**Background**

Building sites, mines and factories often need up to 1,000 kVA at 415 V from an 11 kV ring for a few years, and then somewhere else. They want a containerized compact substation: high-voltage switchgear, transformer and low-voltage board in one container, delivered wired and ready to connect.

**Goals**

- Full 1,000 kVA without a break, unattended, in outside air from −25 to +50 °C.
- Either ring cable, or the transformer, can be switched off and earthed by itself. The operator's speed must not affect the contacts. No hand effort above 300 N.
- No live metal within reach behind any door that opens, even with no auxiliary supply.
- Gas from an arc inside the 11 kV switchgear must not blow at the operator.
- The transformer can be exchanged through a doorway in one piece.
- Outer doors open at least 130°.

**Constraints**

- 120 units a year.
- Frame and corner fittings to ISO 668 and ISO 1161, 20 ft. At most 2,550 mm wide over everything, for the road.
- At most 9.5 t, for the site's crane.
- 11 kV ring: 630 A, 25 kA for 2 s, 75 kV impulse.
- Switch rooms IP54, transformer space IP33.
- It stands over the site's cable trench. Six single-core ring cables, 34 mm in diameter, and four feeder cables of up to 400 A rise from it. Nothing liquid may be able to run into the trench.
- Works cost about 70,000 euros.
- The maker is a steel fabricator that also builds switchboards and winds transformers. Its plating baths take pieces up to 1.5 m long, and tooling must repay itself on a few thousand parts a year.

## Design

**What the ring, the road and the crane ask**

At full load the transformer draws 1,000,000 / (√3 × 11,000) = 52.5 A and gives 1,391 A at 415 V. The ring adds 630 A and a fault of 25 kA for 2 s. The crane adds a jerk, which I take as the transformer's weight a second time.

The 9.5 t limit settles the housing. Concrete 100 thick over some 73 m² of walls, roof and floor weighs about 17.5 t. A welded steel frame with 2 mm corrugated walls, 60 mm of rock wool and a 1.5 mm liner stays within the limit.

**A dry transformer between two switch rooms**

An oil transformer is cheaper, but needs a sump for roughly 600 litres. Under the middle room the 140 mm base encloses only about 550 litres, before its channels are taken off. I choose coils cast in epoxy, which hold no liquid.

The transformer stands in the middle. At one end, its 11 kV cables or its 1,391 A bars would have to cross a switch room that they don't serve. The three 11 kV panels, each 500 wide and 850 deep, face doors in the left end. Set along the front they would take 1,500 of the length instead of 850, at the expense of the low-voltage room.

**Core and coils**

The stepped core has 0.054 m² of net steel. Thirteen low-voltage turns give 239.6 / 13 = 18.43 V a turn, so the flux is 18.43 / (4.44 × 50 × 0.054) = 1.54 T.

Copper windings would be smaller, but cost several times as much for the same conductance, and the room is there. So the coils are aluminium: foil 600 × 1.5 at 1.5 A/mm² inside, strip 8 × 2.5 outside. I expect an impedance near 7.4%, so a fault at 415 V is about 1,391 / 0.074 = 19 kA. The feeder breakers are rated for 36 kA and the main breaker for 50 kA.

**Carrying 2.85 t in a thin base**

Two skids stand on rubber pads over two channels, 120 × 60 × 6, that span 2,238 between the base rails. At twice the weight each channel takes 14 kN at two places, which bends it with 10 kN m. At the bolt hole that makes about 250 MPa. S235 would yield, so these two are S355; the other floor channels are S235.

**Getting the heat out**

Losses are about 11.5 kW. With two 300 mm fans, chosen for 3,000 m³/h together, they warm the air by 11,500 / (0.83 × 1.09 × 1,005) = 13 K. Air enters by about 0.55 m² of pressed louvres in the doors and the rear wall. Six cross-flow fans blow it up the coils, and an overhead box and duct lead it out at the rear.

**Switches that do not follow the hand**

Each switch has one rotor with three positions 60° apart: closed, open, earthed. It can't be closed and earthed at once. It works in SF6 inside a cast epoxy housing.

The bar turns a hub, the hub pushes a five-pointed cam, and the cam's pin pushes the shaft's crank. There are 36° of slack at the hub and 24° at the crank. Once a sprung roller has passed a tip of the cam, it throws the knives by itself. A gate stops the bar at open, so earthing is a second, deliberate move.

For the transformer I use a switch with 80 A fuses, because a circuit breaker with its relay costs more. A fuse's striker, a trip coil or a thumb turns one latch. It lifts a pawl off its pin, and a wound spring opens all three poles.

**Doors, keys and arcs**

Locks that need electricity fail with the supply. Here the main breaker frees its key only at off, that key locks the fused switch at earthed, and this frees the key of the mesh guards before the transformer. A panel's door is held by three hooks until its switch is earthed. Screwed covers stand behind the low-voltage doors.

Each panel's base has two flaps, 140 × 400, that bend open into the trench. The busbar chambers vent down a duct at the end of the board.

The outer doors hang on pins 38 beside the opening and 24 before its face, so that they swing well past a right angle. Nothing else would stop the left transformer door before about 178°, where it could crush a hand against the wall. So steel blocks on its post and its leaf meet at 150°.

**Bars and their ends**

Low-voltage bars are 80 × 10 copper: 1,391 / 800 = 1.7 A/mm² between joints. The 11 kV busbars are 40 × 8, or 2.0 A/mm² at 630 A, and keep 123 of air to the edges of their windows. The busbars of both boards are tinned, except one of 1,630, which the bath can't take; the bars from the transformer to the low-voltage board are sleeved. The doors' lock rods, over 2,300 long, are vented for hot-dip galvanising instead.

**What 120 a year allows**

Most pieces are sawn, or laser cut and folded, and need only jigs. Tooling goes where the count repays it:

- 24 rod bearings a unit, 2,880 a year, are moulded in acetal.
- 18 hinge blades a unit are forged, and their forks investment cast.
- The corner fittings are sand cast.
- The seven wide corrugated wall sheets of a unit share one rolled profile.

Breakers, fuses, fans, key locks, cable terminations, cleats and the temperature controller are bought.

**Order of assembly**

1. Weld base, floor, posts, top frame, walls and roof. Blast and prime the bare shell, as the walls can't be reached once the wool is in.
2. Fit wool, partitions and galvanised liners through the doorways, the large sheets aslant. Weld in the fan box, braze in the copper earth strips, and paint with the outlet's gauze masked.
3. Build transformer and boards aside. Bring in the 11 kV board, then the low-voltage board, then the transformer.
4. Join bars, cables and earth, and fill the gaps round the bars with silicone. Hang guards and doors, then test.

**Check against the brief**

- Full output from −25 to +50 °C: to be tested in a heat run. The closed low-voltage room gets hotter than the air outside, so the makers' derating must first show that the main breaker still carries 1,391 A and each feeder breaker 400 A.
- Separate switching and earthing: met by three switches. Contact speed: to be tested.
- Hand effort: estimated at 230 N on the fused switch and 200 N on the door handles; to be tested.
- No live metal in reach, without supply: met by keys, hooks and covers, and by touch-proof terminals on the small auxiliary breakers and the ammeters, which sit in front of a cover.
- Arc gas: to be tested. The trench must be able to take it.
- Transformer exchange: met. The skids are 1,220 wide, and the open guards leave about 1,590 between their frames.
- Doors: each opens 150° or more, but the right transformer door and the left low-voltage door share a post and can't both stand wide open. There it is missed; I ask the buyer whether one of them wide open at a time is enough.
- ISO frame: met in size, at 6,058 × 2,438 × 2,591. Corner fittings: met in form, at the top and at the foot. With the twist-lock slot alone the feet would miss it, so they too are cast with the side holes of ISO 1161, in walls of 20. Beside the holes some 7,500 mm² of steel remain, which twice 9.5 t on one foot, 186 kN, presses with 25 MPa. Their strength under the loads of ISO 1161 is to be tested. Road width: met at 2,511, with 53 of lock gear in front and an earth boss of 20 behind.
- Mass: met by estimate, 8.35 t; to be weighed. Strength on the crane: not shown. Over the 2,920 wide low-voltage doorway only the base rail and the top rail carry the front; their bending at twice the weight must be worked out before release.
- 630 A, 25 kA and 75 kV: to be tested. Earth strips of steel, 40 × 5, would melt if they took 25 kA for 2 s alone. So they are copper, which 25,000 / 200 = 125 A/mm² warm by some 240 K in that time. From both boards' earth links, brazed copper carries the whole fault by itself, right out through the base rail to the site's earth.
- IP54: to be tested in the low-voltage room, missed in the 11 kV room. Round bars and earth links the partitions leave gaps of 1 to 3, which are filled with silicone. But the fuse cables pass their slots with open gaps, and the slits round the relief flaps, 3 wide, are not covered. The slots need insulating seals, and the slits a thin foil that must tear freely in the arc test. The cable slot in the fuse panel's back needs a seal that holds in that test, or the closed partition would turn arc gas into the room. IP33: to be tested. At the air outlet a guard with 8 mm gaps alone would miss it, so gauze with 2 mm meshes backs it, where under 2.5 is needed. Air passes its 0.28 m² at 0.83 / 0.28 = 3.0 m/s, which costs the fans some 5 Pa; the heat run must show that they still move their 3,000 m³/h.
- Cable entries from the trench: met, with six membranes for the ring and four for feeder cables up to 55 in diameter.
- No liquid: met by the transformer, but strictly missed, as the three switches' hydraulic dampers hold a little oil. No dry damper slim enough for the space inside the spring is sure to stop the knives, so they stay, and each needs a tray below that holds all its oil, even what creeps down a rod.
- Cost: not costed. Aluminium coils, the fused switch and jig-made steelwork serve it, but a priced parts list must be held against the 70,000 euros before release.
- 120 a year: not shown. The tooling above suits its counts, but the epoxy moulds make only 360 switch rotors and 720 half housings a year. Their payback and the shop hours per unit are still to be worked out.

I accept some weak spots. The room under the fuses suits only fine-stranded EPR cable, as stiff XLPE can't make the bend. Controller and light switch can be reached only with the transformer dead. SF6 is a strong greenhouse gas and must be recovered. The EU bars it from most new switchgear up to 24 kV from 2026, so its use stays open until the buyer says where the units will stand.

The model below doesn't yet have the flaps' foils, the seals of the cable slots and the dampers' oil trays. Each of them holds up its release.

design.py (build123d, millimetres) builds the pieces and their assembly, and ends with product, the parts list, where each made piece names the folder of its shop programs. Its other words: bodies: what moves as one, the first standing still; joins: how the copies of a body hold; joints: a tree, each at 0 in the pose drawn; stops: copies that meet at the end of a range; loops: pins that close a linkage; followers: pushed along until they touch; springs: their two ends; order: each copy with the way it comes from, and how far; show: about six seconds of the product at work; carries: the load of its use; yearly: how many are made in a year; spec: the ratings, loads, sizes and flows of such a product; drives: what moves each axis; harnesses: wires and cables with their ends, holds and runs, cut to length; fills: oil, gas, sand, potting or vacuum in a vessel, not drawn. Part 1 of 8:

FILE: design.py
"""Containerized compact substation: MV room, 1000 kVA cast-resin transformer, LV room."""
import math
from collections import defaultdict

from build123d import *


# x runs from the MV end, y from the door side to the rear, z from the ground.
RIGHT, LEFT, BACK, FRONT, UP, DOWN = (1, 0, 0), (-1, 0, 0), (0, 1, 0), (0, -1, 0), (0, 0, 1), (0, 0, -1)
SIDES = (-1, 1)
CUT = Mode.SUBTRACT


def row(count, pitch, middle=0):
    return [middle + (i - (count - 1) / 2) * pitch for i in range(count)]


def span(size, middle=0):
    return (middle - size / 2, middle + size / 2)


# ---------------------------------------------------------------- sizes: fasteners
HEX = {6: (10, 4, 5.2), 8: (13, 5.3, 6.8), 10: (16, 6.4, 8.4), 12: (18, 7.5, 10.8), 16: (24, 10, 14.8)}  # across flats, head, nut
CLEAR = {6: 6.6, 8: 9, 10: 11, 12: 13.5, 16: 17.5}
TAPPER, PILOT, TAPPER_CLEAR = 4.8, 3.8, 5.5  # sheet-metal screw and its holes

# ---------------------------------------------------------------- sizes: shell
LENGTH, WIDTH, HEIGHT = 6058, 2438, 2591  # ISO 668, 20 ft
TIMBER_W, TIMBER_H, TIMBER_X = 115, 100, 80
BASE_H, RAIL, INSET = 140, 100, 8  # the end frames stand INSET inside the corners
BASE_WALL, TOP_WALL, LIGHT_WALL = 5, 4, 2  # of the hollow sections
CORNER_L, CORNER_W, CORNER_H = 178, 162, 118  # ISO 1161
SLOT_L, SLOT_W = 124.5, 63.5  # ISO 1161 twist-lock slot
SLOT_X, SLOT_Y = (LENGTH - 5853) / 2, (WIDTH - 2259) / 2
TOP_PARTING, FOOT_PARTING, SAND_DRAFT, SAND_STOCK, SLOT_T = 54, CORNER_H - 54, 1, 5, 28.5  # the side holes lie on the partings
CORE_HOLE, CORE_HOLE_AT = 50, (58, SLOT_Y)  # under the corner post
FLOOR = TIMBER_H + BASE_H
HEAD = TIMBER_H + HEIGHT - CORNER_H  # underside of the top frame
OPENING_H, OPENING_Z = HEAD - FLOOR, (HEAD + FLOOR) / 2
ROOF = HEAD + RAIL
MID_Y, INNER_W, REAR = WIDTH / 2, WIDTH - 2 * RAIL, WIDTH - RAIL
CORNER_POST_D, POST_W, HEADER_W = 200, 120, 200
END_X = INSET + RAIL  # inner face of the end frames
BAY_X, BAY_W = 2035, 1750
POST_XS = row(2, BAY_W + POST_W, BAY_X)
MV_WALL_W = POST_XS[0] - POST_W / 2 - END_X
LV_FROM = POST_XS[1] + POST_W / 2
LV_W = LENGTH - END_X - LV_FROM
LV_X = LV_FROM + LV_W / 2
END_W = WIDTH - 2 * CORNER_POST_D
FLOOR_T, SKIN, LINER = 4, 2, 1.5
FLOOR_LAP = 2  # the plates lie on the round corners of rails and sills, and are welded into the groove
WAVE_PITCH, WAVE_DEPTH, WAVE_SLOPE, WAVE_R, WALL_SET = 243, 36, 56, 15, 4  # wall corrugation
VENT_WALL_W, LV_WALL_SHEETS = 1250, 3
BAY_WALL_W = (BAY_W - VENT_WALL_W) / 2
CROSS_H, CROSS_W, CROSS_T = 120, 50, 4
ANCHOR_BAR_W, ANCHOR_BAR_T = 40, 12
MV_WALL_X, LV_WALL_X = 1110, 2930  # the partitions' faces toward the transformer
CROSS_XS = [300, MV_WALL_X, BAY_X, *[LV_WALL_X + 515 * i for i in range(6)]]  # one lies under each seam of the floor
BEARER_W, BEARER_T, BEARER_GAUGE = 60, 6, 35  # channels under the transformer's pads; the bolts stand BEARER_GAUGE from their backs
ROOF_SHEETS, ROOF_L = 5, WIDTH - RAIL
ROOF_W = (LENGTH - 2 * CORNER_L) / ROOF_SHEETS
RIB_L, RIB_W, RIB_H, RIB_R, RIB_XS = 2080, 50, 8, 12, row(5, 228)
WALL_RIB_L, WALL_RIB_Z = 1160, 1550
BOW_W, BOW_H, BOW_WALL, BOW_PITCH = 60, 60, 3, 1134
CEILING = ROOF - BOW_H - LINER
CEILING_W = (LENGTH - 2 * (INSET + HEADER_W)) / ROOF_SHEETS
CEILING_XS = row(ROOF_SHEETS, CEILING_W, LENGTH / 2)
ROOM_H = CEILING - FLOOR
STUD, STUD_H, STUD_YS, NOGGIN_Z = 40, ROOM_H - 1.5, (160, 1110, 2060), 1020
INTAKE_W, INTAKE_H, INTAKE_Z = 850, 570, 590
OUTLET_H, OUTLET_Z = 325, 2390
SLAT_PITCH, SLAT_DEPTH = 80, 38
LOUVRE_W, LOUVRE_H, LOUVRE_PITCH, LOUVRE_WEB, SLEEVE_T = 20, 10, 26, 20, 3
WOOL_GAP = 3  # the wool is cut this much clear of the intake sleeve and the exhaust duct
SCREEN_T, BEAD_W, BEAD_T, BEAD_SHEET = 0.8, 25, 12, 2
BOX_X, BOX_W, BOX_Y, BOX_D, BOX_Z = 2130, 990, 600, 1160, 2155  # overhead fan box
EXHAUST_XS, EXHAUST_Y, EXHAUST_D, EXHAUST_SCREWS = row(2, 410, -25), 260, 300, 240
LAMP_X, LAMP_Z, LAMP_L, LAMP_SCREWS = 2065, CEILING - 22, 660, 690
DUCT_X, DUCT_W, DUCT_D, DUCT_L = 2595, 40, 25, 420  # down the fan box
CONTROLLER_Y, CONTROLLER_Z, CONTROLLER_W, CONTROLLER_H = 480, 1680, 260, 330
LIGHT_SWITCH_Y, LIGHT_SWITCH_Z, LIGHT_SWITCH_H = 220, 1890, 86
EARTH_W, EARTH_T, EARTH_R, EARTH_XS, EARTH_Y, EARTH_RISE = 40, 5, 10, (1185, 2765), 180, 210
EARTH_RUN = REAR - LINER - EARTH_Y - EARTH_T / 2
EARTH_BOSS_D, EARTH_BOSS_H, EARTH_STUD_L, RUN_OUT = 28, 14, 28, 2.7
SITE_EARTH_D, SITE_EARTH_H = 40, 20  # on the rear base rail, and on each earth strip for the boards' links
EARTH_SEAT = EARTH_T + SITE_EARTH_H
EARTH_DROP, EARTH_DROP_Y, SITE_ROD_D = (30, 8, 90), REAR - 24, 30  # copper down through the floor, and a rod out through the rear base rail

# ---------------------------------------------------------------- sizes: doors and guards
# A pair of doors is drawn from the middle of its opening, with the outside toward -y.
DOOR_GAP, SEAM_GAP, LEAF_T, LEAF_WALL = 8, 12, 50, 3
LEAF_H = OPENING_H - 2 * DOOR_GAP
STILE, BAY_STILE, LEAF_RAIL = 100, 80, 150
PANEL_H = LEAF_H - 2 * LEAF_RAIL
OPENINGS = {"Bay": BAY_W, "LV": LV_W, "MV": END_W}
LEAF_W = {kind: (wide - SEAM_GAP) / 2 - DOOR_GAP for kind, wide in OPENINGS.items()}
PANEL_W = {kind: wide - 2 * (BAY_STILE if kind == "Bay" else STILE) for kind, wide in LEAF_W.items()}
DOOR_SWING = {("Bay", -1): 150, ("Bay", 1): 150, ("LV", -1): 150, ("LV", 1): 204, ("MV", -1): 192, ("MV", 1): 186}
BAY_OPEN = {-1: 140, 1: 126}
DOOR_STOP_L, DOOR_STOP_H, DOOR_STOP_ZS = 40, 60, row(2, 972)  # blocks that stop the left bay door
POST_STOP_IN, LEAF_STOP_IN = 34, 64  # from the hinge pin; the leaf's clears the seal
RECESS_H, RECESS_D, RECESS_ZS = 254, 36, row(4, 502, 56)
VENT, VENT_Z = 640, 577
EDGE_BREAK = 0.3  # round the rim of a bay leaf's liner, where a hand takes hold of the open door
BAY_SKIN_W = PANEL_W["Bay"] + 3  # it reaches into the stiles' round corners
SEAL_W, SEAL_T, SEAL_LAP = 44, 5, 20  # the lip lies SEAL_LAP on the frame
SEAL_RIB, EDGE_SEAL_W, EDGE_SEAL_Y, SEAL_TAIL = 1, 18, 37, 2  # the ribs are squeezed flat when the leaf is shut
STRIP_W, STRIP_Y, STRIP_SCREWS = 18, 18, row(7, 320)
STRIP_SLOT = 8  # along the strip, under each screw's head
HINGE_ZS, PIN_D, PIN_OUT, PIN_OFF = row(3, 972), 12, 38, 24  # the pin stands PIN_OUT beside the opening and PIN_OFF before it
KNUCKLE_D, KNUCKLE_H, LUG_T, BLADE_L = 30, 70, 12, 135
KNUCKLE_PLAY = 3  # over the knuckle in its fork, so that three welded hinges go together
LUG_TOP = KNUCKLE_H / 2 + KNUCKLE_PLAY + LUG_T
PIN_L, PIN_HEAD_D, PIN_HEAD_H, PIN_PLAY, FORGE_DRAFT = KNUCKLE_H + KNUCKLE_PLAY + 2 * LUG_T + 2, 18, 4, 0.2, 5
ROD_D, ROD_WALL, ROD_OFF, ROD_XS = 26.9, 2.6, 36, (177, 606)
ROD_END, KEEPER_Z, KEEPER_GAP, KEEPER_JAW = 1152, 1238, 27, 7
ROD_VENT_D, ROD_VENTS = 8, [(0, ROD_D / 2, end * (ROD_END - 25)) for end in SIDES]  # for galvanising
ROD_TURN, ROD_SWING, FREE_ROD_SWING = 90, 108, 187  # to unlock; until the cam meets its keeper; on an open door
STRAP_W, STRAP_T, STRAP_RIVETS, RIVET_HOLE, PEG_HOLE, PEG_D = 96, 3, 72, 6.1, 8, 7.5
PAINTED_HOLE, PIVOT_HOLE = 6.5, 10.2  # for a 6 mm rivet, with room for primer and paint; for the handle's rivet
STRAP_H, STRAP_PITCH, GUIDE_H = 135, 95, 70
STRAP_Z = (LEAF_H - LEAF_RAIL) / 2
STRAP_ROWS = {"LV": 2, "Bay": 1, "MV": 1}  # of rivets
HANDLE_ZS = {"Bay": -170, "LV": -450, "MV": -450}
HANDLE_L, HANDLE_W, HANDLE_T, HANDLE_PIVOT = 355, 36, 8, 45
HANDLE_LIFT, HANDLE_SWING = 15, 45  # to clear the cradle; until it meets the raised catch
HUB_T, GRIP_L, GRIP_WALL, SADDLE_H = 6, 90, 2, 60
SADDLE_W, SADDLE_T, SADDLE_WALL, SADDLE_RIB, SADDLE_CORNER = ROD_D + 0.3, ROD_OFF - 7, 2, 1.2, 3
RETAINER_X, RETAINER_W, RETAINER_T, CATCH_Z, CATCH_TURN = 150, 46, 4, 80, 120
RETAINER_LIP, PADLOCK_D, PADLOCK_Z, OVERLAP_T = -ROD_OFF - 3.5, 8, -7, 4
SIGN_W, SIGN_H, SIGN_Z = 1244, 410, 800
SIGN_RIVETS = [(x, SIGN_Z + 188) for x in row(5, 296)] + [(x, SIGN_Z - 155) for x in row(2, 1184)] + [(0, SIGN_Z - 188)]
DATA_W, DATA_H, DATA_X, DATA_Z = 340, 180, 445, -430  # plate on the right LV leaf, from the leaf's middle
STAY_D, STAY_R, STAY_Y, STAY_LEG, STAY_HOOK, STAY_LIFT = 10, 15, 78, 100, 30, 60  # wind stays lie on the sills
STAY_IN, STAY_EYE_IN, STAY_EYE_Z, STAY_HOLE, STAY_OPEN = 320, 300, 16, 12, 110  # pivot and eye from the jamb; the leaf's angle
STAY_REACH = Vector(-STAY_EYE_IN - PIN_OUT, STAY_Y + PIN_OFF).rotate(Axis.Z, STAY_OPEN) + Vector(STAY_IN + PIN_OUT, -STAY_Y - PIN_OFF)
STAY_L, STAY_TURN = round(STAY_REACH.length), round(180 + math.degrees(math.atan2(STAY_REACH.Y, STAY_REACH.X)))
STAY_Z = STAY_R - math.sqrt((STAY_R - STAY_D / 2) ** 2 - (STAY_R - STAY_HOLE / 2) ** 2)  # its bends rest on the rims of the holes
BOND_IN, BOND_Z, GUARD_BOND_Z = 120, LEAF_H / 2 - 40, 300 - OPENING_H / 2  # earth screws on header, leaf and guard
GUARD_TUBE, GUARD_T, GUARD_Y, GUARD_H, GUARD_BAND = 40, 30, 100, 2301, 245
GUARD_W = BAY_W / 2 - GUARD_TUBE - 7
GUARD_CLEAR = GUARD_W - 2 * GUARD_TUBE
MESH_H, MESH_PITCH, MESH_WIRE = (GUARD_H - GUARD_BAND) / 2 - GUARD_TUBE, 25, 3
JAMB_LAP = 20  # behind the post
JAMB_X = (BAY_W - GUARD_TUBE + JAMB_LAP) / 2
LIMIT_XS, LIMIT_D, LIMIT_Z, LIMIT_TRAVEL = row(2, 300, BAY_X), 24, HEAD + 16, 2.5  # the guards' limit switches
LIMIT_SCREWS = row(2, 28)
GUARD_SWING, GUARD_OPEN = 105, {-1: 94, 1: 91}
BUTT_OFF, DROP = 8, 20  # a butt hinge's pin before the face; travel of a drop bolt
LATCH_IN, LATCH_D, LATCH_GRIP, LATCH_REACH = 65, 22, 30.5, 88
KEY_D, KEY_BOLT_D = 19, 10  # cylinder and bolt of the trapped-key locks
GUARD_LOCK_AT, GUARD_LOCK_Y, GUARD_LOCK_THROW = (85 - GUARD_W / 2, 0, 65), GUARD_T + 10, 25  # on the right guard's band
GUARD_LOCK_SCREWS, LOCK_KEEPER = [(x, 0, 0) for x in row(2, 44)], (25, 20, 30)

# ---------------------------------------------------------------- sizes: transformer, from the floor under its middle
TX_X, TX_Y = 2012, 1250
LIMB_PITCH = 560
LIMB_YS = row(3, LIMB_PITCH)
PAD_T, SKID_L, SKID_W, SKID_H, SKID_T, SKID_R, GAUGE, ANCHOR_X = 10, 1220, 200, 65, 10, 16, 820, 535
SKID_TOP, SKID_YS = PAD_T + SKID_H, row(2, GAUGE)
TX_ANCHORS = [(side * ANCHOR_X, y) for y in SKID_YS for side in SIDES]
CORE_STEPS = [(200, 186), (180, 234), (150, 274), (110, 300), (60, 314)]  # strip width and stack over it
CORE_Z, YOKE_RISE = 700, 495  # middle of the windows; from there to a yoke's centre line
TIE_W, TIE_T = 50, 10
CLAMP_L, CLAMP_H, CLAMP_W, CLAMP_T, CLAMP_RISE = 1540, 170, 80, 8, 470
CLAMP_X = CORE_STEPS[-1][1] / 2 + TIE_T
CLAMP_TIP, CLAMP_FOOT, CLAMP_TOP = CLAMP_X + CLAMP_W, CORE_Z - CLAMP_RISE - CLAMP_H / 2, CORE_Z + CLAMP_RISE + CLAMP_H / 2
CLAMP_BOLTS = [(y, z) for y in row(2, 1380) for z in row(2, 82)]
STUD_L, FOOT_X = 390, 215
SKID_EARTH = (50 - SKID_L / 2, SKID_W / 2, -38)
CORE_EARTH, CORE_STRAP_W, CORE_STRAP_T = (40, LIMB_PITCH / 2, CLAMP_H / 2), 30, 1  # on an upper clamp
COIL_H, COIL_FLAT = 630, 130  # the coils are two half rounds, COIL_FLAT apart
COIL_Z = CORE_Z - COIL_H / 2
LV_RADII, BARRIER_RADII, MV_RADII = (112, 147), (170, 173), (208, 255)
CAST_RADII, BOSS_X = (198, 265), 375
CUSHION_W, CUSHION_T, CUSHION_SET = 60, 6, 1  # rubber between clamps and coil blocks, squeezed by CUSHION_SET
BLOCK_H, BLOCK_W, NOSE_H = CLAMP_RISE - (CLAMP_H + COIL_H) / 2 - CUSHION_T + CUSHION_SET, 50, 15
LV_TURNS, LV_FOIL, MV_TURNS, MV_STRIP = 13, (600, 1.5), 627, (8, 2.5)
TERMINAL_X, TERMINAL_RISE = 383, 215
INSERT_L = TERMINAL_X - COIL_FLAT / 2 - MV_RADII[1]
TAP_PITCH = 50
TAPS = [(y, z) for z in row(3, 60) for y in row(2, TAP_PITCH)]
LINK_W, LINK_T = 30, 4
SHORT_LINK_LIFT, LONG_LINK_LIFT, LONG_LINK_RAMP = 15, 142, 260  # the long link crosses the short ones with over 120 of air
POST_D, POST_L = 62, 140
INSERTS = {"Terminal": (28, INSERT_L, 12), "Tap": (18, INSERT_L, 8), "Post": (22, 44, 10)}  # diameter, length, thread
ANCHOR_GROOVE, ANCHOR_DEPTH = (14, 20), 2  # from an insert's face
LEAD_Z, LUG_Z, BRACE_Z = 1295, 1352, 1180  # terminal insulators; MV cable lugs; the brace between two LV leads
LUG_L, LUG_T_PALM, LUG_AXIS = 70, 4, 8
BAR_W, BAR_T, LAP = 80, 10, 40  # bar end 80: four holes of 13.5 on a square of LAP
STANDOFF_L = 60
PHASE_X = CLAMP_TIP + STANDOFF_L + BAR_T / 2
NEUTRAL_X = PHASE_X + STANDOFF_L + BAR_T
FLAG_Y = 120  # a bar leaves this far beside its lead
FAN_L, FAN_YS, FAN_PLATE_T, FAN_Z, FAN_OUT = 410, row(3, 520), 5, 205, 80
FAN_SCREWS = [(y, 50) for y in row(2, FAN_L + 30)]
PROBE_BOX_X, PROBE_BOX_W, PROBE_BOX_H, PROBE_BOX_D = 66, 212, 152, 36

# ---------------------------------------------------------------- sizes: cubicles, from the floor under the middle of the front
PLINTH_T, FLANGE, LIP, PAN_DEPTH, PAN_GAP = 3, 40, 30, 20, 4
UPSTAND, RING_GLAND, FEEDER_GLAND = 18, 50, 63
SLING_RAIL, SLING_HOLE, SLING_IN, SLING_Z = 55, 22, 70, 26  # a top's folded edges take the crane's shackles
BRIDGE_L, BRIDGE_W, BRIDGE_H, BRIDGE_FOOT = 30, 12, 10, 16  # for a cable tie

# ---------------------------------------------------------------- sizes: LV bars and board
RUN_Z = 1205  # over the floor, the bars cross to the partition
WALL_BAR_X = LV_WALL_X - STANDOFF_L - BAR_T / 2
DROP_YS = [TX_Y + LIMB_YS[0] - FLAG_Y, *[TX_Y + y + FLAG_Y for y in LIMB_YS]]  # N, L1, L2, L3
BUSHING_Z, BUSHING_W, BUSHING_H, BUSHING_T, BUS_Y = 790, 200, 560, 10, 2170
WALL_BAR_ZS = row(4, 120, BUSHING_Z)
WALL_STANDOFF_YS = [(680, 1350, 2010), (950, 2010), (1500, 2010), (2010,)]
BUSHING_SCREWS = [(y, z) for y in row(2, BUSHING_W - 40, BUS_Y) for z in row(2, BUSHING_H - 30, BUSHING_Z)]
LEG_YS = [BUS_Y - BAR_T, BUS_Y, BUS_Y, BUS_Y]  # the neutral laps before its busbar
LV_CUBICLE, LV_FRONT = (1000, 700, 2000), 1600
LV_PANEL_XS = row(2, LV_CUBICLE[0], 3990)  # incomer and feeder
BUS_V = BUS_Y - LV_FRONT
LV_WINDOW, LV_WINDOW_RISE = (140, 500), 450
LV_ANCHOR_XS, LV_ANCHOR_Y = row(2, 840), 300
LV_BAR_TAPS = [(0, y, 0) for y in row(2, 420)]
LV_ANCHORS = [(x, LV_ANCHOR_Y + tap[1]) for x in LV_ANCHOR_XS for tap in LV_BAR_TAPS]
INCOMER_ANCHORS = LV_ANCHORS[:2]  # its other side is welded to the feeder panel
LV_FLOOR_BOLTS = [(x + u, LV_FRONT + v) for x, anchors in zip(LV_PANEL_XS, (INCOMER_ANCHORS, LV_ANCHORS)) for u, v in anchors]
LV_ENTRY_XS, LV_ENTRY_Y = row(2, 500), 250
FEEDER_GLANDS = [(u, LV_ENTRY_Y) for x in LV_ENTRY_XS for u in row(2, 180, x)]
ACB_W, ACB_H, ACB_YS, ACB_Z, ACB_PAD = 420, 400, (215, 515), 1000, 110
ACB_FRONT = (260, 300)  # with the buttons, and the lock that frees its key only at off
ACB_FEET = [(x, y) for x in row(2, 340) for y in (260, 440)]
ACB_POLES = row(3, 130)[::-1]
NEUTRAL_LAP, UPRIGHT_X = 290, 430
BUSBAR_ZS = [WALL_BAR_ZS[0] - FLOOR, *row(3, 120, 1390)]
MCCB_XS, MCCB_POLES, MCCB_D, MCCB_Z, MCCB_PAD, MCCB_SEAT = row(4, 200), row(3, 44), 103, 950, 112, 28
MCCB_Y = ACB_YS[0] + MCCB_D  # the faces of all breakers lie in one plane, just behind the covers
MCCB_SCREWS = [(0, z) for z in row(2, 280)]
DROPPER_W, DROPPER_T = 30, 8
PE_W, PE_RISE, PE_Y = 50, 80, LV_ANCHORS[-1][1]  # the feeders' earth bar, on the rear anchor bolts
PE_LAP_XS, PE_LINK_Z = (LV_ANCHOR_XS[0] - 40, LV_ANCHOR_XS[0]), EARTH_SEAT + BAR_T / 2  # its link to the star point
NEUTRAL_EARTHS = [(-BAR_T / 2, LV_FRONT + PE_Y - LEG_YS[0], z) for z in row(2, LAP)]  # on the neutral's wall bar
COVER_W, COVER_Y, COVER_RAIL_W, COVER_NOTCH = 820, ACB_YS[0] - 2, 120, (34, 50)  # the dead front behind each door
COVER_SCREW_X, COVER_SCREW_ZS = 392, row(3, 800)
AUX_FEED_Z, AUX_TRIP_Z = 480, 1300  # where wires pass the incomer's left rail
METER_XS, METER_Z, METER_CASE = row(3, 170), 620, 91.6
SIDE_BRIDGE, DOOR_BRIDGE = (LV_CUBICLE[0] / 2 - SKIN, 180, 1160), (330, SKIN, METER_Z - 110)  # at both ends of the meters' hinge loop
LV_DOOR_SWINGS = (172, 198)
DIN_W, DIN_H, DIN_TROUGH, DIN_L = 35, 7.5, 27, 150  # DIN rail
AUX_X, AUX_Y, AUX_Z = LV_PANEL_XS[0] - LV_CUBICLE[0] / 2 + SKIN, LV_FRONT + 130, 800  # the rail on the incomer's left side
MCB_W, MCB_H, MCB_YS, PE_TERMINAL_Y = 36, 90, row(3, 37, AUX_Y + 10), AUX_Y - 55  # fans, light, controller and trips
COMB_PIN_XS, COMB_PIN_W, COMB_PIN_L = (8, 9.5), 4, 11  # the pin busbar feeds the other breakers from the first
AUX_TAP_X = AUX_X + 120  # the 230 V supply is tapped ahead of the main breaker
GROMMET_HOLE, AUX_RISE_X, AUX_PASS_Y, AUX_PASS_Z = 25, AUX_X + 50, 400, 2540
AUX_BUNDLE_D, CONDUIT_D = 16.5, 11.5  # over the auxiliary supply's sleeve and the trip coil's conduit
ROOM_LAMP_Y, ROOM_LAMP_Z, ROOM_LAMP_L, ROOM_LAMP_SCREWS = 740, 2400, 600, row(2, 630)  # on the partition

# ---------------------------------------------------------------- sizes: MV panels
MV_CUBICLE, MV_FRONT = (500, 850, 1850), 230
MV_PANEL_YS = row(3, MV_CUBICLE[0], MID_Y)  # the fuse panel, then two ring panels
MV_ANCHOR_X, MV_ANCHOR_YS = 190, (140, 760)  # at two opposite corners of each panel
MV_ANCHORS = [(side * MV_ANCHOR_X, y) for side, y in zip(SIDES, MV_ANCHOR_YS)]
MV_BAR_TAPS = [(0, y - MID_Y - MV_ANCHOR_X, 0) for y in MV_PANEL_YS]
MV_FLOOR_BOLTS = [(MV_FRONT + v, y - u) for y in MV_PANEL_YS for u, v in MV_ANCHORS]
POLE_YS = row(3, 210, 470)
POLES = [y - POLE_YS[1] for y in POLE_YS]
DECK_Z, DECK_T, MECHANISM_D, FASCIA_Z, FASCIA_T = 1304, 4, 120, 1160, 4
MV_WINDOW, MV_WINDOW_Z = (690, 300), 1560
# An internal arc bends the flaps open at under 2 kPa; doors and backs hold over 25. The cable chambers vent through their bases into
# the trench, and the busbar chambers by a duct at the end of the board.
BASE_FLAP, BASE_FLAP_XS, BASE_FLAP_WEB = (140, 400), row(2, 270), 15
END_FLAP, END_FLAP_WEB, ARC_DUCT, ARC_DUCT_Y = (440, 200), 40, (480, 240, 1720), 440
HOOK_X, HOOK_T, HOOK_H, HOOK_ZS = -196, 4, 75, row(3, 360, 660)  # hooks down the latch side of a panel's door
DOOR_BAR_XS, DOOR_BAR_YS, DOOR_BAR_TIP, DOOR_BAR_TOOTH = (-247, -231), (LIP + 0.5, LIP + 6.5), -184, 30  # its teeth drop into them
DOOR_BAR_HEAD = (FASCIA_Z + 40, FASCIA_Z + 90)
DOOR_BAR_SCREWS = [(HOOK_X, z) for z in row(2, 26, sum(DOOR_BAR_HEAD) / 2)]
SHELL_R, SHELL_L, SHELL_WALL, SHELL_END, SHELL_FLANGE = 135, 640, 12, 25, 15
SWITCH_Z = DECK_Z + SHELL_FLANGE
SHELL_BOLTS = [(x, y) for x in row(2, 306) for y in row(2, 580)]
CONTACT_W, CONTACT_T, CONTACT_FROM, CONTACT_HOLE = 40, 8, 78, 240
KNIFE_L, KNIFE_W, KNIFE_T, SWITCH_STEP = 210, 30, 5, 60  # closed, open, earthed lie SWITCH_STEP apart
KNIFE_R, KNIFE_LEAD, KNIFE_WIPE = 10, 1.5, 0.5  # off the contacts each knife of a pair closes in by KNIFE_WIPE, onto the key
KNIFE_KEY = (63, 10, 8)  # through the rotor, between the knives of a pair and in a groove of each
KNIFE_GROOVE, KNIFE_GROOVE_W = (KNIFE_KEY[1] - CONTACT_T) / 2 + KNIFE_WIPE, KNIFE_KEY[2] + 0.2
PINCH_T, PINCH_L, PINCH_W, PINCH_BITE = 0.6, 70, 32, 0.2  # the contact spring
PINCH_SET = 11  # degrees; free, each leg stands 3 further in: 80 N at each end of a knife
EARTH_TIP, LINK_BAR_T = SHELL_R + 25, 5  # all earth bars of the board are copper 40 x 5, for 25 kA over 2 s
EARTH_LEG_X, EARTH_LEG_ZS = -178, (-42, -72)  # a switch's earthing bar reaches through the deck
MAIN_EARTH_Y, MAIN_EARTH_Z, MAIN_EARTH_XS = 725, 150, (-234, -208)  # the bar through all panels, and its bolts in each
SCREEN_XS, EARTH_LINK_X = row(3, 36, -72), -160  # on it: the cables' screens; the link to the bay's earth strip
EARTH_LINK_Y, EARTH_LINK_Z = MV_PANEL_YS[0] - EARTH_LINK_X, MAIN_EARTH_Z + 1.5 * LINK_BAR_T
RING_CLEAT_Z, RING_CLEAT_X, RING_CABLE_D = 660, 40, 34  # just under the ring cables' terminations
TERMINATION = (36, 290)  # from the lug's hole
SHAFT_D, BUSH_D, BUSH_L, SHAFT_ROOT = 25, 32, 20, 26
RUNNING_PLAY, GLUE_PLAY, DOWEL_TIGHT = 0.06, 0.05, 0.02
JOURNAL_D, ROOT_FLATS = SHAFT_D - RUNNING_PLAY, 19
SEAL_GROOVE_D, SEAL_GROOVE_W, SEAL_Y = 20.2, 4, -10  # O-ring 20 x 3
VALVE_D, VALVE_AT = 12, (0, SHELL_L / 2, 70)
GAS_LITRES = 25  # of SF6 in each switch, at 0.4 bar gauge
ROTOR_L = SHELL_L - 2 * SHELL_END - 1
SWITCH_LIFT = CONTACT_HOLE + 10  # the switch lifts this far to leave by the back
FASCIA_SCREWS = [(x, z) for x in row(2, MV_CUBICLE[0] - FLANGE) for z in (FASCIA_Z + 60, MV_CUBICLE[2] - 60)]
FUSE_L, FUSE_D, CAP_D, CAP_L = 292, 56, 45, 33  # HV fuse 292
CLIP_W, CLIP_PLAY = 26, 0.5  # the jaws' width, and their play at the fuse's shoulder
CLIP_OFF, CLIP_TAIL, CLIP_SET = 30, 47, 3  # a free clip's jaws stand CLIP_SET degrees closer
FUSE_Z = SWITCH_Z - CONTACT_HOLE - CLIP_TAIL - (FUSE_L + CAP_L) / 2
FUSE_FOOT_Z = FUSE_Z - (FUSE_L + CAP_L) / 2 - CLIP_TAIL
FUSE_FOOT_DROP, FUSE_POST_Y, FUSE_LUG_X, FUSE_TONGUE_X = 76, -36, 105, -62
STOOL_Z = FUSE_FOOT_Z - FUSE_FOOT_DROP - POST_L
KICK_H = 40  # the panel doors swing over the wind stays
MV_DOOR_H, SIGHT, SIGHT_Z = FASCIA_Z - KICK_H - 2 * PAN_GAP, (160, 110), 330
MV_DOOR_SWINGS = (142, 172, 172)
CABLE_D, CABLE_SLOT, CABLE_SLOT_R, CABLE_SLOT_Z = 22, (100, 200), 40, 150
CLEAT_OFF, CLEAT_Y, CLEAT_ZS, CLEAT_BORE, CLEAT_SCREWS = 68, 700, (695, 1190, 1355), 46, 84
LEVER_D, LEVER_L, QUIVER_D, QUIVER_WALL, QUIVER_L, QUIVER_X = 16, 500, 30, 6, 120, 200  # the operating bar and the tube that it stands in

# ---------------------------------------------------------------- sizes: switch drives, from the switch's axis, with the switch closed
# The bar turns the hub, the hub pushes the cam's pin, and the pin pushes the crank on the shaft. The pin has slack in both, so that past
# a tip the sprung roller throws cam and knives home by itself: 36 N m against 14 of contact drag. A second roller, on a cam
# that is fast on the shaft, holds the knives at open, and its damper stops them there. The bar takes 150 N.
CAM_STEP = 72  # from notch to notch
HUB_SLACK, CRANK_SLACK, PIN_PLAY_ANGLE = CAM_STEP / 2, 2 * (CAM_STEP - SWITCH_STEP), 0.5
DRIVE_PIN_D, DRIVE_PIN_L, DRIVE_PIN_Y, DRIVE_R = 12, 80, -17, 52
DRIVE_PIN = Vector(-DRIVE_R, 0, 0).rotate(Axis.Y, -CAM_STEP)
STAR_RADII, STAR_FILLET = (60, 72.5, 83), 6  # notch, middle of a flank, tip
STAR_T, STAR_Y, CAM_BOSS_D, CAM_YS = 14, 27.5, 65, (14, 50)
AXLE_D, AXLE_YS, AXLE_FLANGE_D, AXLE_FLANGE_T = 28, (-40.5, 46.5), 60, 9  # the hollow axle of cam and hub
STUB_D, SHAFT_END, POINTER_D, POINTER_L, POINTER_Y = 16, -53, 6, 50, -44  # the shaft's end shows how the knives stand
CRANK_R, CRANK_YS, HORN_W, HORN_L = 72, (50.5, 65.5), 25, 128
INDEX_Y, INDEX_END, INDEX_RADII, INDEX_FLANK = CRANK_YS[1] + STAR_T / 2, 95, (79, 95), 20  # the shaft's cam: notch and rim
PLUNGER_YS = (STAR_Y, INDEX_Y)
DAMPER_D, DAMPER_ZS, DAMPER_ROD_D, DAMPER_ROD_L, DAMPER_END = 20, (250, 410), 8, 100, 12  # inside the second spring
HUB_D, HUB_YS, HUB_SLOT_DEPTH = 130, (-40, -5), 13.5
SOCKET_D, SOCKET_FOOT, SOCKET_TILT = 16.5, Vector(0, -20, 20), 8  # the bar leans out, so that the knuckles clear the fascia
GATE_R, GATE_T, GATE_W, GATE_ARC = 71, 6, 34, 234  # it lets the bar swing 56 degrees each way, which is one step
ROLLER_D, ROLLER_W, ROLLER_BORE, ROLLER_PIN_L = 30, 15, 10, 32  # track roller NATR 10
PLUNGER_D, PLUNGER_ZS, FORK_GAP, FORK_TOP = 36, (-20, 98), ROLLER_W + 0.4, 17  # from the roller's centre
SHORT_PLUNGER_TOP = 80  # the second plunger rides higher
GUIDE_W, GUIDE_D, GUIDE_ZS = 55, 100, (108, 390)
PLUG_D, PLUG_PITCH, PLUG_L, PLUG_TAPPED, PLUG_FLATS, PLUG_HEAD = 40, 1.5, 35, 40, 30, 14  # screwed in flush
SPRING_D, SPRING_COILS = 35, 19
PLUNGER_SPRINGS = {"Toggle": (6, 205), "Index": (5, 212), "Closing": (6.5, 213), "Opening": (6.5, 203)}  # wire and free length
SPRING_SEAT = GUIDE_ZS[1] - PLUG_L
BOLT_W, BOLT_YS, BOLT_IN, BOLT_LIFT = 24, (9.5, 13.5), 96, round(-2 * DRIVE_PIN.Z, 1)  # the interlock bolt reaches BOLT_IN into the door
BLOCKER_T, BLOCKER_H, BLOCKER_TAIL_H, BLOCKER_Z, BLOCKER_TRAVEL = 4, 18, 14, FASCIA_Z + 21, 19
BLOCKER_NECK, BLOCKER_SHOULDER, BLOCKER_END = 46, 78, 143  # from the fascia, with the door shut
BLOCKER_COILS, BLOCKER_FREE, BLOCKER_SPRING_L = 8, 70, MECHANISM_D - SKIN - BLOCKER_SHOULDER  # 32 N on the shut door

# ---------------------------------------------------------------- sizes: trip gear of the fused switch, from the switch's axis
# The closing cam snaps home as the star does, and its second pin drives the crank by a pawl; this winds the opening spring up the
# trip cam's ramp. A fuse's striker, the trip coil, a thumb, or the hub's finger as the bar starts toward open, turns the trip latch,
# whose shoe lifts the pawl: the knives fly open wherever bar and cam are held. At open the pawl drops in again. The bar takes 230 N.
HEEL_R, HEEL = 80, (165, 325)  # the trip cam is cut back here, to pass the latch
RAMP = [(-8, 100), (26, 89.5), (SWITCH_STEP + 1, INDEX_RADII[0])]  # the cam's turn and its radius there; the roller rests at open
RISE = [RAMP[-1], (77, 88), (93, INDEX_RADII[1])]  # on toward earthed, against an even 35 N m
CLOSING_R, CLOSING_ANGLE, CLOSING_PIN_L, SHORT_PIN_L = 50, 133, 40, 50  # the closing cam's second pin
CLOSING_PIN = Vector(0, 0, CLOSING_R).rotate(Axis.Y, -CLOSING_ANGLE)
STRUT_L, STRUT_BITE, STRUT_LIFT, STRUT_BACK, STRUT_EYE = 47, 2.5, 20, 8, 23  # the pawl, from its pivot to the pin's centre
STRUT_AT = Rot(0, -CLOSING_ANGLE, 0) * Pos(-STRUT_L, 0, CLOSING_R)
STRUT_SPRING_X, STRUT_SPRING_D, STRUT_WIRE, STRUT_COILS, STRUT_FREE, STRUT_SPRING_L, STRUT_POCKET = 21, 5.5, 0.6, 10, 26, 19, 4  # 8 N
SHOE_R, SHOE_ANGLES, TAIL_ANGLE = 93, (180, 195, 216), 209  # the latch's shoe, with its lead-in, lies 1 outside the pawl's tail
PIVOT_D, PIVOT_END_D, PIVOT_END_L, PIVOT_HEAD_D, PIVOT_HEAD_H = 12, 10, 12, 18, 4  # shoulder pins of pawl and rod
TRIP_AT, TRIP_FLATS, TRIP_JOURNAL, TRIP_BOSS_D, TRIP_BOSS_L = Vector(130, 0, -120), 17, 14, 30, 15  # the trip shaft
TRIP_YS = (1, MV_CUBICLE[1] - SKIN - 1)
PAWL_T, PAWL_W, PAWL_Y, PAWL_TAIL, PAWL_TAIL_H = 8, 24, 46, 60, 16  # the latch
PAWL_LIFT = 8  # degrees; the pawl lets go at half of it
KNOB_AT = Vector(93, 0, 9) - TRIP_AT
KNOB_D, KNOB_L, KNOB_END_D, KNOB_TIGHT = 12, 110, 8, 0.04  # through the fascia
NUDGE_ANGLE, NUDGE_R, NUDGE_T = 50, 102.5, 6  # the hub's finger, which pushes the knob aside
NUDGE_SCREWS = [Vector(x, HUB_YS[0], 53).rotate(Axis.Y, NUDGE_ANGLE) for x in row(2, 20)]
RETURN_X, RETURN_D, RETURN_WIRE, RETURN_COILS, RETURN_FREE = 45, 18, 1.4, 5, 41  # 20 N under the latch's tail
RETURN_L = SWITCH_Z + TRIP_AT.Z - PAWL_TAIL_H / 2 - FASCIA_Z - SKIN
SOLENOID_D, SOLENOID_L, SOLENOID_Z, SOLENOID_SEAT = 36, 70, 32, 8  # its shoulder over the trip shaft; its bracket's thickness
SOLENOID_STROKE = round(PAWL_TAIL * math.radians(PAWL_LIFT))
FINGER_T, FINGER_W, STRIKER_GAP = 8, 36, 4
TRIP_ENTRY = (TRIP_AT.X + PAWL_TAIL, MECHANISM_D - 30)  # for the coil's cable, in the panel's top
SWITCH_LOCK_Z, SWITCH_LOCK_XS, SWITCH_LOCK_THROW, SWITCH_KEY_XS = -47, (32, 176), 16, (126, 158)  # its bolt passes under the lifted interlock
SWITCH_LOCK_SCREWS = [(90, 0, z) for z in row(2, 22)]
# The earther grips the fuses' lower ends. Its rod's pin passes dead centre between closed and open, so it swings only from open to earthed.
EARTHER_AT, EARTHER_SWING, EARTHER_L, EARTHER_JAW = Vector(-205, 0, FUSE_FOOT_Z - 40 - SWITCH_Z), 80, 170, 30
EARTHER_W, EARTHER_T, EARTHER_SET = 26, 1, 3  # a free arm's jaws stand EARTHER_SET degrees closer: 40 N each
ROD_YS, ROD_W, LEVER_T = span(PAWL_T, INDEX_Y + 11.5), 24, 12
ROD_TOP, EARTHER_PIN = Vector(0, 0, -66).rotate(Axis.Y, -17), Vector(45, 0, 0).rotate(Axis.Y, 52)
EARTHER_YS, EARTHER_BEARING_Y, EARTHER_BRAID_Y = (ROD_YS[1] + 0.5, TRIP_YS[1]), 125, 790
DROPPER_TAP = (EARTH_LEG_X - LINK_BAR_T / 2, 0, 450)  # for the earther's braid


# ---------------------------------------------------------------- features
def outline(points):
    """A sketch through corners (u, v) or (u, v, radius)."""
    with BuildSketch() as sketch:
        Polygon(*[p[:2] for p in points], align=None)
        for radius in sorted({p[2] for p in points if len(p) > 2}):
            corners = [Vector(p[:2]) for p in points if p[2:] == (radius,)]
            fillet([v for v in sketch.vertices() if any((Vector(v) - c).length < 1e-4 for c in corners)], radius)
    return sketch.sketch


def folded(line, thick, radius=None):
    """The section of a folded sheet along its middle line; a corner's third figure is its own inside radius."""
    ways = [(Vector(b[:2]) - Vector(a[:2])).normalized() for a, b in zip(line, line[1:])]
    faces = {-1: [], 1: []}
    for i, point in enumerate(line):
        before, after = ways[max(i - 1, 0)], ways[min(i, len(ways) - 1)]
        mitre = Vector(-before.Y - after.Y, before.X + after.X) * (thick / 2 / (1 + before.dot(after)))
        inside = point[2] if len(point) > 2 else radius or thick
        for side, corners in faces.items():
            at, turn = Vector(point[:2]) + mitre * side, before.cross(after).Z * side
            corners.append((at.X, at.Y) if abs(turn) < 1e-9 else (at.X, at.Y, inside + thick * (turn < 0)))
    return outline(faces[-1] + faces[1][::-1])


def rect(wide, high, radius=0):
    return outline([(u * wide / 2, v * high / 2, radius)[:3 if radius else 2] for u, v in ((-1, -1), (1, -1), (1, 1), (-1, 1))])


def oblong(long, wide):
    with BuildSketch() as sketch:
        SlotOverall(long, wide)
    return sketch.sketch


def hexagon(flats):
    with BuildSketch() as sketch:
        RegularPolygon(flats / 2, 6, major_radius=False)
    return sketch.sketch


def channel(wide, deep, thick, radius=None):
    """A folded U: its back lies on v = 0, its legs reach v = deep."""
    u = (wide - thick) / 2
    return folded([(-u, deep), (-u, thick / 2), (u, thick / 2), (u, deep)], thick, radius)


def pierced(wide, high, hole, places):
    """A rectangle with one opening repeated at many places."""
    opening = hole.face().outer_wire()
    return Face(rect(wide, high).face().outer_wire(), [opening.moved(Pos(u, v)) for u, v in places])


def along(axis, sketch, start, end, mode=Mode.ADD):
    """Extrudes a sketch along "x" (drawn in y, z), "y" (in x, z) or "z" (in x, y)."""
    plane, way = {"x": (Plane.YZ, RIGHT), "y": (Plane.XZ, BACK), "z": (Plane.XY, UP)}[axis]
    extrude(Pos(Vector(way) * min(start, end)) * (plane * sketch), abs(end - start), dir=way, mode=mode)


def block(xs, ys, zs, mode=Mode.ADD):
    with Locations([(min(xs), min(ys), min(zs))]):
        Box(*(abs(b - a) for a, b in (xs, ys, zs)), align=Align.MIN, mode=mode)


def bosses(d, places, way, length, mode=Mode.ADD):
    with Locations([facing(p, way) for p in places]):
        Cylinder(d / 2, length, align=(Align.CENTER, Align.CENTER, Align.MIN), mode=mode)


def holes(d, places, way, depth):
    bosses(d, places, way, depth, CUT)


def hollow(axis, wide, high, wall, start, end):
    """A length of rectangular hollow section."""
    along(axis, rect(wide, high, 2 * wall), start, end)
    along(axis, rect(wide - 2 * wall, high - 2 * wall, wall), start, end, CUT)


def drafted(sketch, low, parting, high):
    """A cast block that narrows both ways from its parting."""
    for end in (low, high):
        extrude(Pos(0, 0, parting) * sketch, end - parting, taper=SAND_DRAFT)


def rounded_box(xs, ys, zs, radius):
    with BuildPart() as p:
        block(xs, ys, zs)
        fillet(p.edges(), radius)
    return p.part


def formed(form, places):
    """Forms that the turret raises from a sheet, which lies from z = 0 to SKIN."""
    for z, mode in ((SKIN, Mode.ADD), (0, CUT)):
        with Locations([(x, y, z) for x, y in places]):
            add(form, mode=mode)


def rib(long):
    with BuildPart() as p:
        extrude(rect(RIB_W + 2 * RIB_H, long + 2 * RIB_H, RIB_R + RIB_H), RIB_H, taper=45)
    return p.part


def louvre_length(wide):
    return wide / 2 - LOUVRE_WEB


def louvre_places(wide, high, middle):
    return [(x, y) for x in row(2, wide / 2) for y in row(high // LOUVRE_PITCH, LOUVRE_PITCH, middle)]


def louvre(wide):
    """A hood for one of the two columns of a vent; it opens toward -y."""
    x, y = louvre_length(wide) / 2, LOUVRE_W / 2
    with BuildPart() as p:
        along("x", outline([(-y, 0), (y, 0), (-y, LOUVRE_H)]), -x, x)
        along("y", outline([(-x, 0), (x, 0), (x - LOUVRE_H, LOUVRE_H), (LOUVRE_H - x, LOUVRE_H)]), -y, y, Mode.INTERSECT)
    return p.part


def facing(at, way):
    """The place at a point, with its z axis along a way."""
    return Plane(origin=at, z_dir=way).location


def other_hand(part):
    with BuildPart() as p:
        add(part.mirror(Plane.YZ))
    return p.part


# ---------------------------------------------------------------- standard parts
def make_bolt(d, length):
    with BuildPart() as p:
        along("z", hexagon(HEX[d][0]), 0, HEX[d][1])
        bosses(d, [(0, 0, 0)], DOWN, length)
    return p.part


def make_nut(d):
    with BuildPart() as p:
        along("z", hexagon(HEX[d][0]), 0, HEX[d][2])
        Hole(d / 2)
    return p.part


def make_cap_screw(d, length):
    with BuildPart() as p:
        bosses(1.5 * d + 1, [(0, 0, 0)], UP, d)
        along("z", hexagon(d - 1), d / 2, d, CUT)
        bosses(d, [(0, 0, 0)], DOWN, length)
    return p.part


def make_rivet(d, grip):
    with BuildPart() as p:
        bosses(1.75 * d, [(0, 0, 0), (0, 0, -grip - 0.6 * d)], UP, 0.6 * d)
        rims = p.edges().filter_by(GeomType.CIRCLE).sort_by(Axis.Z)
        chamfer([rims[0], rims[-1]], 0.4 * d)
        bosses(d, [(0, 0, 0)], DOWN, grip)
    return p.part


def make_pan_screw(d, length):
    with BuildPart() as p:
        bosses(1.9 * d, [(0, 0, 0)], UP, 3.7)
        chamfer(p.edges().sort_by(Axis.Z)[-1], 1.5)
        bosses(d, [(0, 0, 0)], DOWN, length)
    return p.part


# ---------------------------------------------------------------- shell
def make_timber():
    with BuildPart() as p:
        block(span(TIMBER_W), span(WIDTH), (0, TIMBER_H))
    return p.part


def corner_block(parting, high, radius):
    """As cast, with stock on the two faces that the rails butt against."""
    long, wide = CORNER_L + SAND_STOCK, CORNER_W + SAND_STOCK
    with BuildPart() as p:
        drafted(Pos(long / 2, wide / 2) * rect(long, wide, 8), 0, parting, high)
        fillet([edge for face in p.faces().filter_by(Plane.XY) for edge in face.edges()], radius)
    return p.part

def top_corner_core(prints=0):
    """The room inside and its three apertures, which reach so far outside."""
    room = rounded_box((20, CORNER_L - 12), (20, CORNER_W - 12), (14, CORNER_H - SLOT_T), 10)
    with BuildPart() as p:
        add(room)
        along("z", Pos(SLOT_X, SLOT_Y) * oblong(SLOT_L, SLOT_W), TOP_PARTING, CORNER_H + prints)
        along("y", Pos(SLOT_X, TOP_PARTING) * Rot(0, 0, 90) * oblong(79.5, 51), -prints, 36)
        along("x", Pos(SLOT_Y, TOP_PARTING) * Rot(0, 0, 90) * oblong(73, SLOT_W), -prints, 34)
    return p.part


def foot_corner_core(prints=0):
    room = rounded_box((20, CORNER_L - 12), (20, CORNER_W - 12), (SLOT_T, BASE_H - 14), 10)
    with BuildPart() as p:
        add(room)
        along("z", Pos(SLOT_X, SLOT_Y) * oblong(SLOT_L, SLOT_W), -prints, FOOT_PARTING)  # ISO 1161 slot
        along("y", Pos(SLOT_X, FOOT_PARTING) * Rot(0, 0, 90) * oblong(79.5, 51), -prints, 36)
        along("x", Pos(SLOT_Y, FOOT_PARTING) * Rot(0, 0, 90) * oblong(73, SLOT_W), -prints, 34)
        bosses(CORE_HOLE, [(*CORE_HOLE_AT, FOOT_PARTING)], UP, BASE_H - FOOT_PARTING + prints)
    return p.part


def cored(outside, core):
    with BuildPart() as p:
        add(outside)
        add(core, mode=CUT)
        block((-1, CORNER_L), (-1, CORNER_W), (-1, BASE_H + 1), Mode.INTERSECT)
    return p.part


def top_corner_block():
    return corner_block(TOP_PARTING, CORNER_H, 5)


def foot_corner_block():
    return corner_block(FOOT_PARTING, BASE_H, 3)


def make_top_corner_a():
    """ISO 1161 top corner fitting, from its outer corner."""
    return cored(top_corner_block(), top_corner_core())


def make_top_corner_b():
    return other_hand(make_top_corner_a())


def make_foot_corner_a():
    """With the slot and side holes of ISO 1161, and as high as the base."""
    return cored(foot_corner_block(), foot_corner_core())


def make_foot_corner_b():
    return other_hand(make_foot_corner_a())


def member(axis, wide, high, wall, length):
    """A sawn hollow section about its middle."""
    with BuildPart() as p:
        hollow(axis, wide, high, wall, *span(length))
    return p.part


def slab(wide, deep, high):
    with BuildPart() as p:
        Box(wide, deep, high)
    return p.part


def base_rail():
    return member("x", RAIL, BASE_H, BASE_WALL, LENGTH - 2 * CORNER_L)


def make_base_rail():
    """The rear one, which the rod of the site's earth passes."""
    with BuildPart() as p:
        add(base_rail())
        holes(SITE_ROD_D + 1, [(EARTH_XS[1] - LENGTH / 2, -RAIL / 2, 0)], BACK, RAIL)
    return p.part


def jamb_places(kind, insets, wide, z):
    """Places on a sill or a header of that width, so far inside both jambs of an opening."""
    spots = [side * (OPENINGS[kind] / 2 - inset) for side in SIDES for inset in insets]
    if kind == "MV":
        return [(STAY_Y - wide / 2, u, z) for u in spots]
    return [(u + LV_X - LENGTH / 2, STAY_Y - wide / 2, z) for u in spots]


def stay_holes(kind):
    return jamb_places(kind, (STAY_IN, STAY_IN + STAY_L), RAIL, BASE_H / 2)


def header_taps(kind):
    return jamb_places(kind, [BOND_IN], HEADER_W if kind == "MV" else RAIL, -RAIL / 2)


def door_sill(plain, kind):
    with BuildPart() as p:
        add(plain)
        holes(STAY_HOLE, stay_holes(kind), DOWN, BASE_WALL)
    return p.part


def make_front_base_rail():
    return door_sill(base_rail(), "LV")


def make_mv_sill():
    return door_sill(make_end_sill(), "MV")


def make_end_sill():
    return member("y", RAIL, BASE_H, BASE_WALL, WIDTH - 2 * CORNER_W)


def make_top_rail():
    return member("x", RAIL, RAIL, TOP_WALL, LENGTH - 2 * CORNER_L)


def limit_taps():
    return [(x + u - LENGTH / 2, RAIL / 2, LIMIT_Z - HEAD - RAIL / 2) for x in LIMIT_XS for u in LIMIT_SCREWS]


def make_front_top_rail():
    with BuildPart() as p:
        add(make_top_rail())
        holes(4, limit_taps(), FRONT, TOP_WALL)
        holes(6, header_taps("LV"), UP, TOP_WALL)
    return p.part


def make_end_header():
    return member("y", HEADER_W, RAIL, TOP_WALL, WIDTH - 2 * CORNER_W)


def make_mv_header():
    with BuildPart() as p:
        add(make_end_header())
        holes(6, header_taps("MV"), UP, TOP_WALL)
    return p.part


def make_corner_post():
    return member("z", RAIL, CORNER_POST_D, BASE_WALL, OPENING_H)


def make_bay_post():
    return member("z", POST_W, RAIL, TOP_WALL, OPENING_H)


def make_roof_bow():
    return member("y", BOW_W, BOW_H, BOW_WALL, INNER_W)


def floor_channel(wide, wall):
    """A length of rolled channel, with its back on x = 0."""
    block((0, wide), span(INNER_W), span(CROSS_H))
    block((wall, wide), span(INNER_W), span(CROSS_H - 2 * wall), CUT)


def make_cross_member():
    with BuildPart() as p:
        floor_channel(CROSS_W, CROSS_T)
    return p.part


def bearer_holes():
    return [(BEARER_GAUGE, TX_Y + y - MID_Y, CROSS_H / 2) for y in SKID_YS]


def make_bearer():
    with BuildPart() as p:
        floor_channel(BEARER_W, BEARER_T)
        holes(CLEAR[16], bearer_holes(), DOWN, BEARER_T)
    return p.part


def floor_plate(start, end):
    """A plate from rail to rail, notched for the corners that it meets."""
    block((start, end), span(INNER_W + 2 * FLOOR_LAP, MID_Y), (-FLOOR_T, 0))
    for x in (0, LENGTH):
        for y in (0, WIDTH):
            block(span(2 * CORNER_L, x), span(2 * CORNER_W, y), (-FLOOR_T, 0), CUT)


def make_mv_floor():
    with BuildPart() as p:
        floor_plate(END_X - FLOOR_LAP, MV_WALL_X)
        holes(CLEAR[10], [(x, y, 0) for x, y in MV_FLOOR_BOLTS], DOWN, FLOOR_T)
        for y in MV_PANEL_YS[1:]:
            along("z", Pos(MV_FRONT + POLE_YS[1], y) * rect(520, 80, 20), -FLOOR_T, 0, CUT)  # ring cables
        for y in [y + x for y in MV_PANEL_YS for x in BASE_FLAP_XS]:  # under the relief flaps and the arc duct
            along("z", Pos(MV_FRONT + POLE_YS[1], y) * rect(BASE_FLAP[1] + 16, BASE_FLAP[0] + 16, 8), -FLOOR_T, 0, CUT)
        duct = Pos(MV_FRONT + ARC_DUCT_Y, MV_PANEL_YS[-1] + (MV_CUBICLE[0] + ARC_DUCT[1]) / 2)
        along("z", duct * rect(ARC_DUCT[0] - 16, ARC_DUCT[1] - 16, 8), -FLOOR_T, 0, CUT)
    return p.part


def make_bay_floor():
    with BuildPart() as p:
        floor_plate(MV_WALL_X, LV_WALL_X)
        holes(CLEAR[16], [(TX_X + x, TX_Y + y, 0) for x, y in TX_ANCHORS], DOWN, FLOOR_T)
        block(span(EARTH_DROP[0] + 2, EARTH_XS[1]), span(EARTH_DROP[1] + 2, EARTH_DROP_Y), (-FLOOR_T, 0), CUT)  # under the earth strip
    return p.part


def make_lv_floor():
    with BuildPart() as p:
        floor_plate(LV_WALL_X, LENGTH - END_X + FLOOR_LAP)
        holes(CLEAR[10], [(x, y, 0) for x, y in LV_FLOOR_BOLTS], DOWN, FLOOR_T)
        for x in LV_ENTRY_XS:
            along("z", Pos(LV_PANEL_XS[1] + x, LV_FRONT + LV_ENTRY_Y) * rect(320, 160, 20), -FLOOR_T, 0, CUT)  # feeder cables
    return p.part
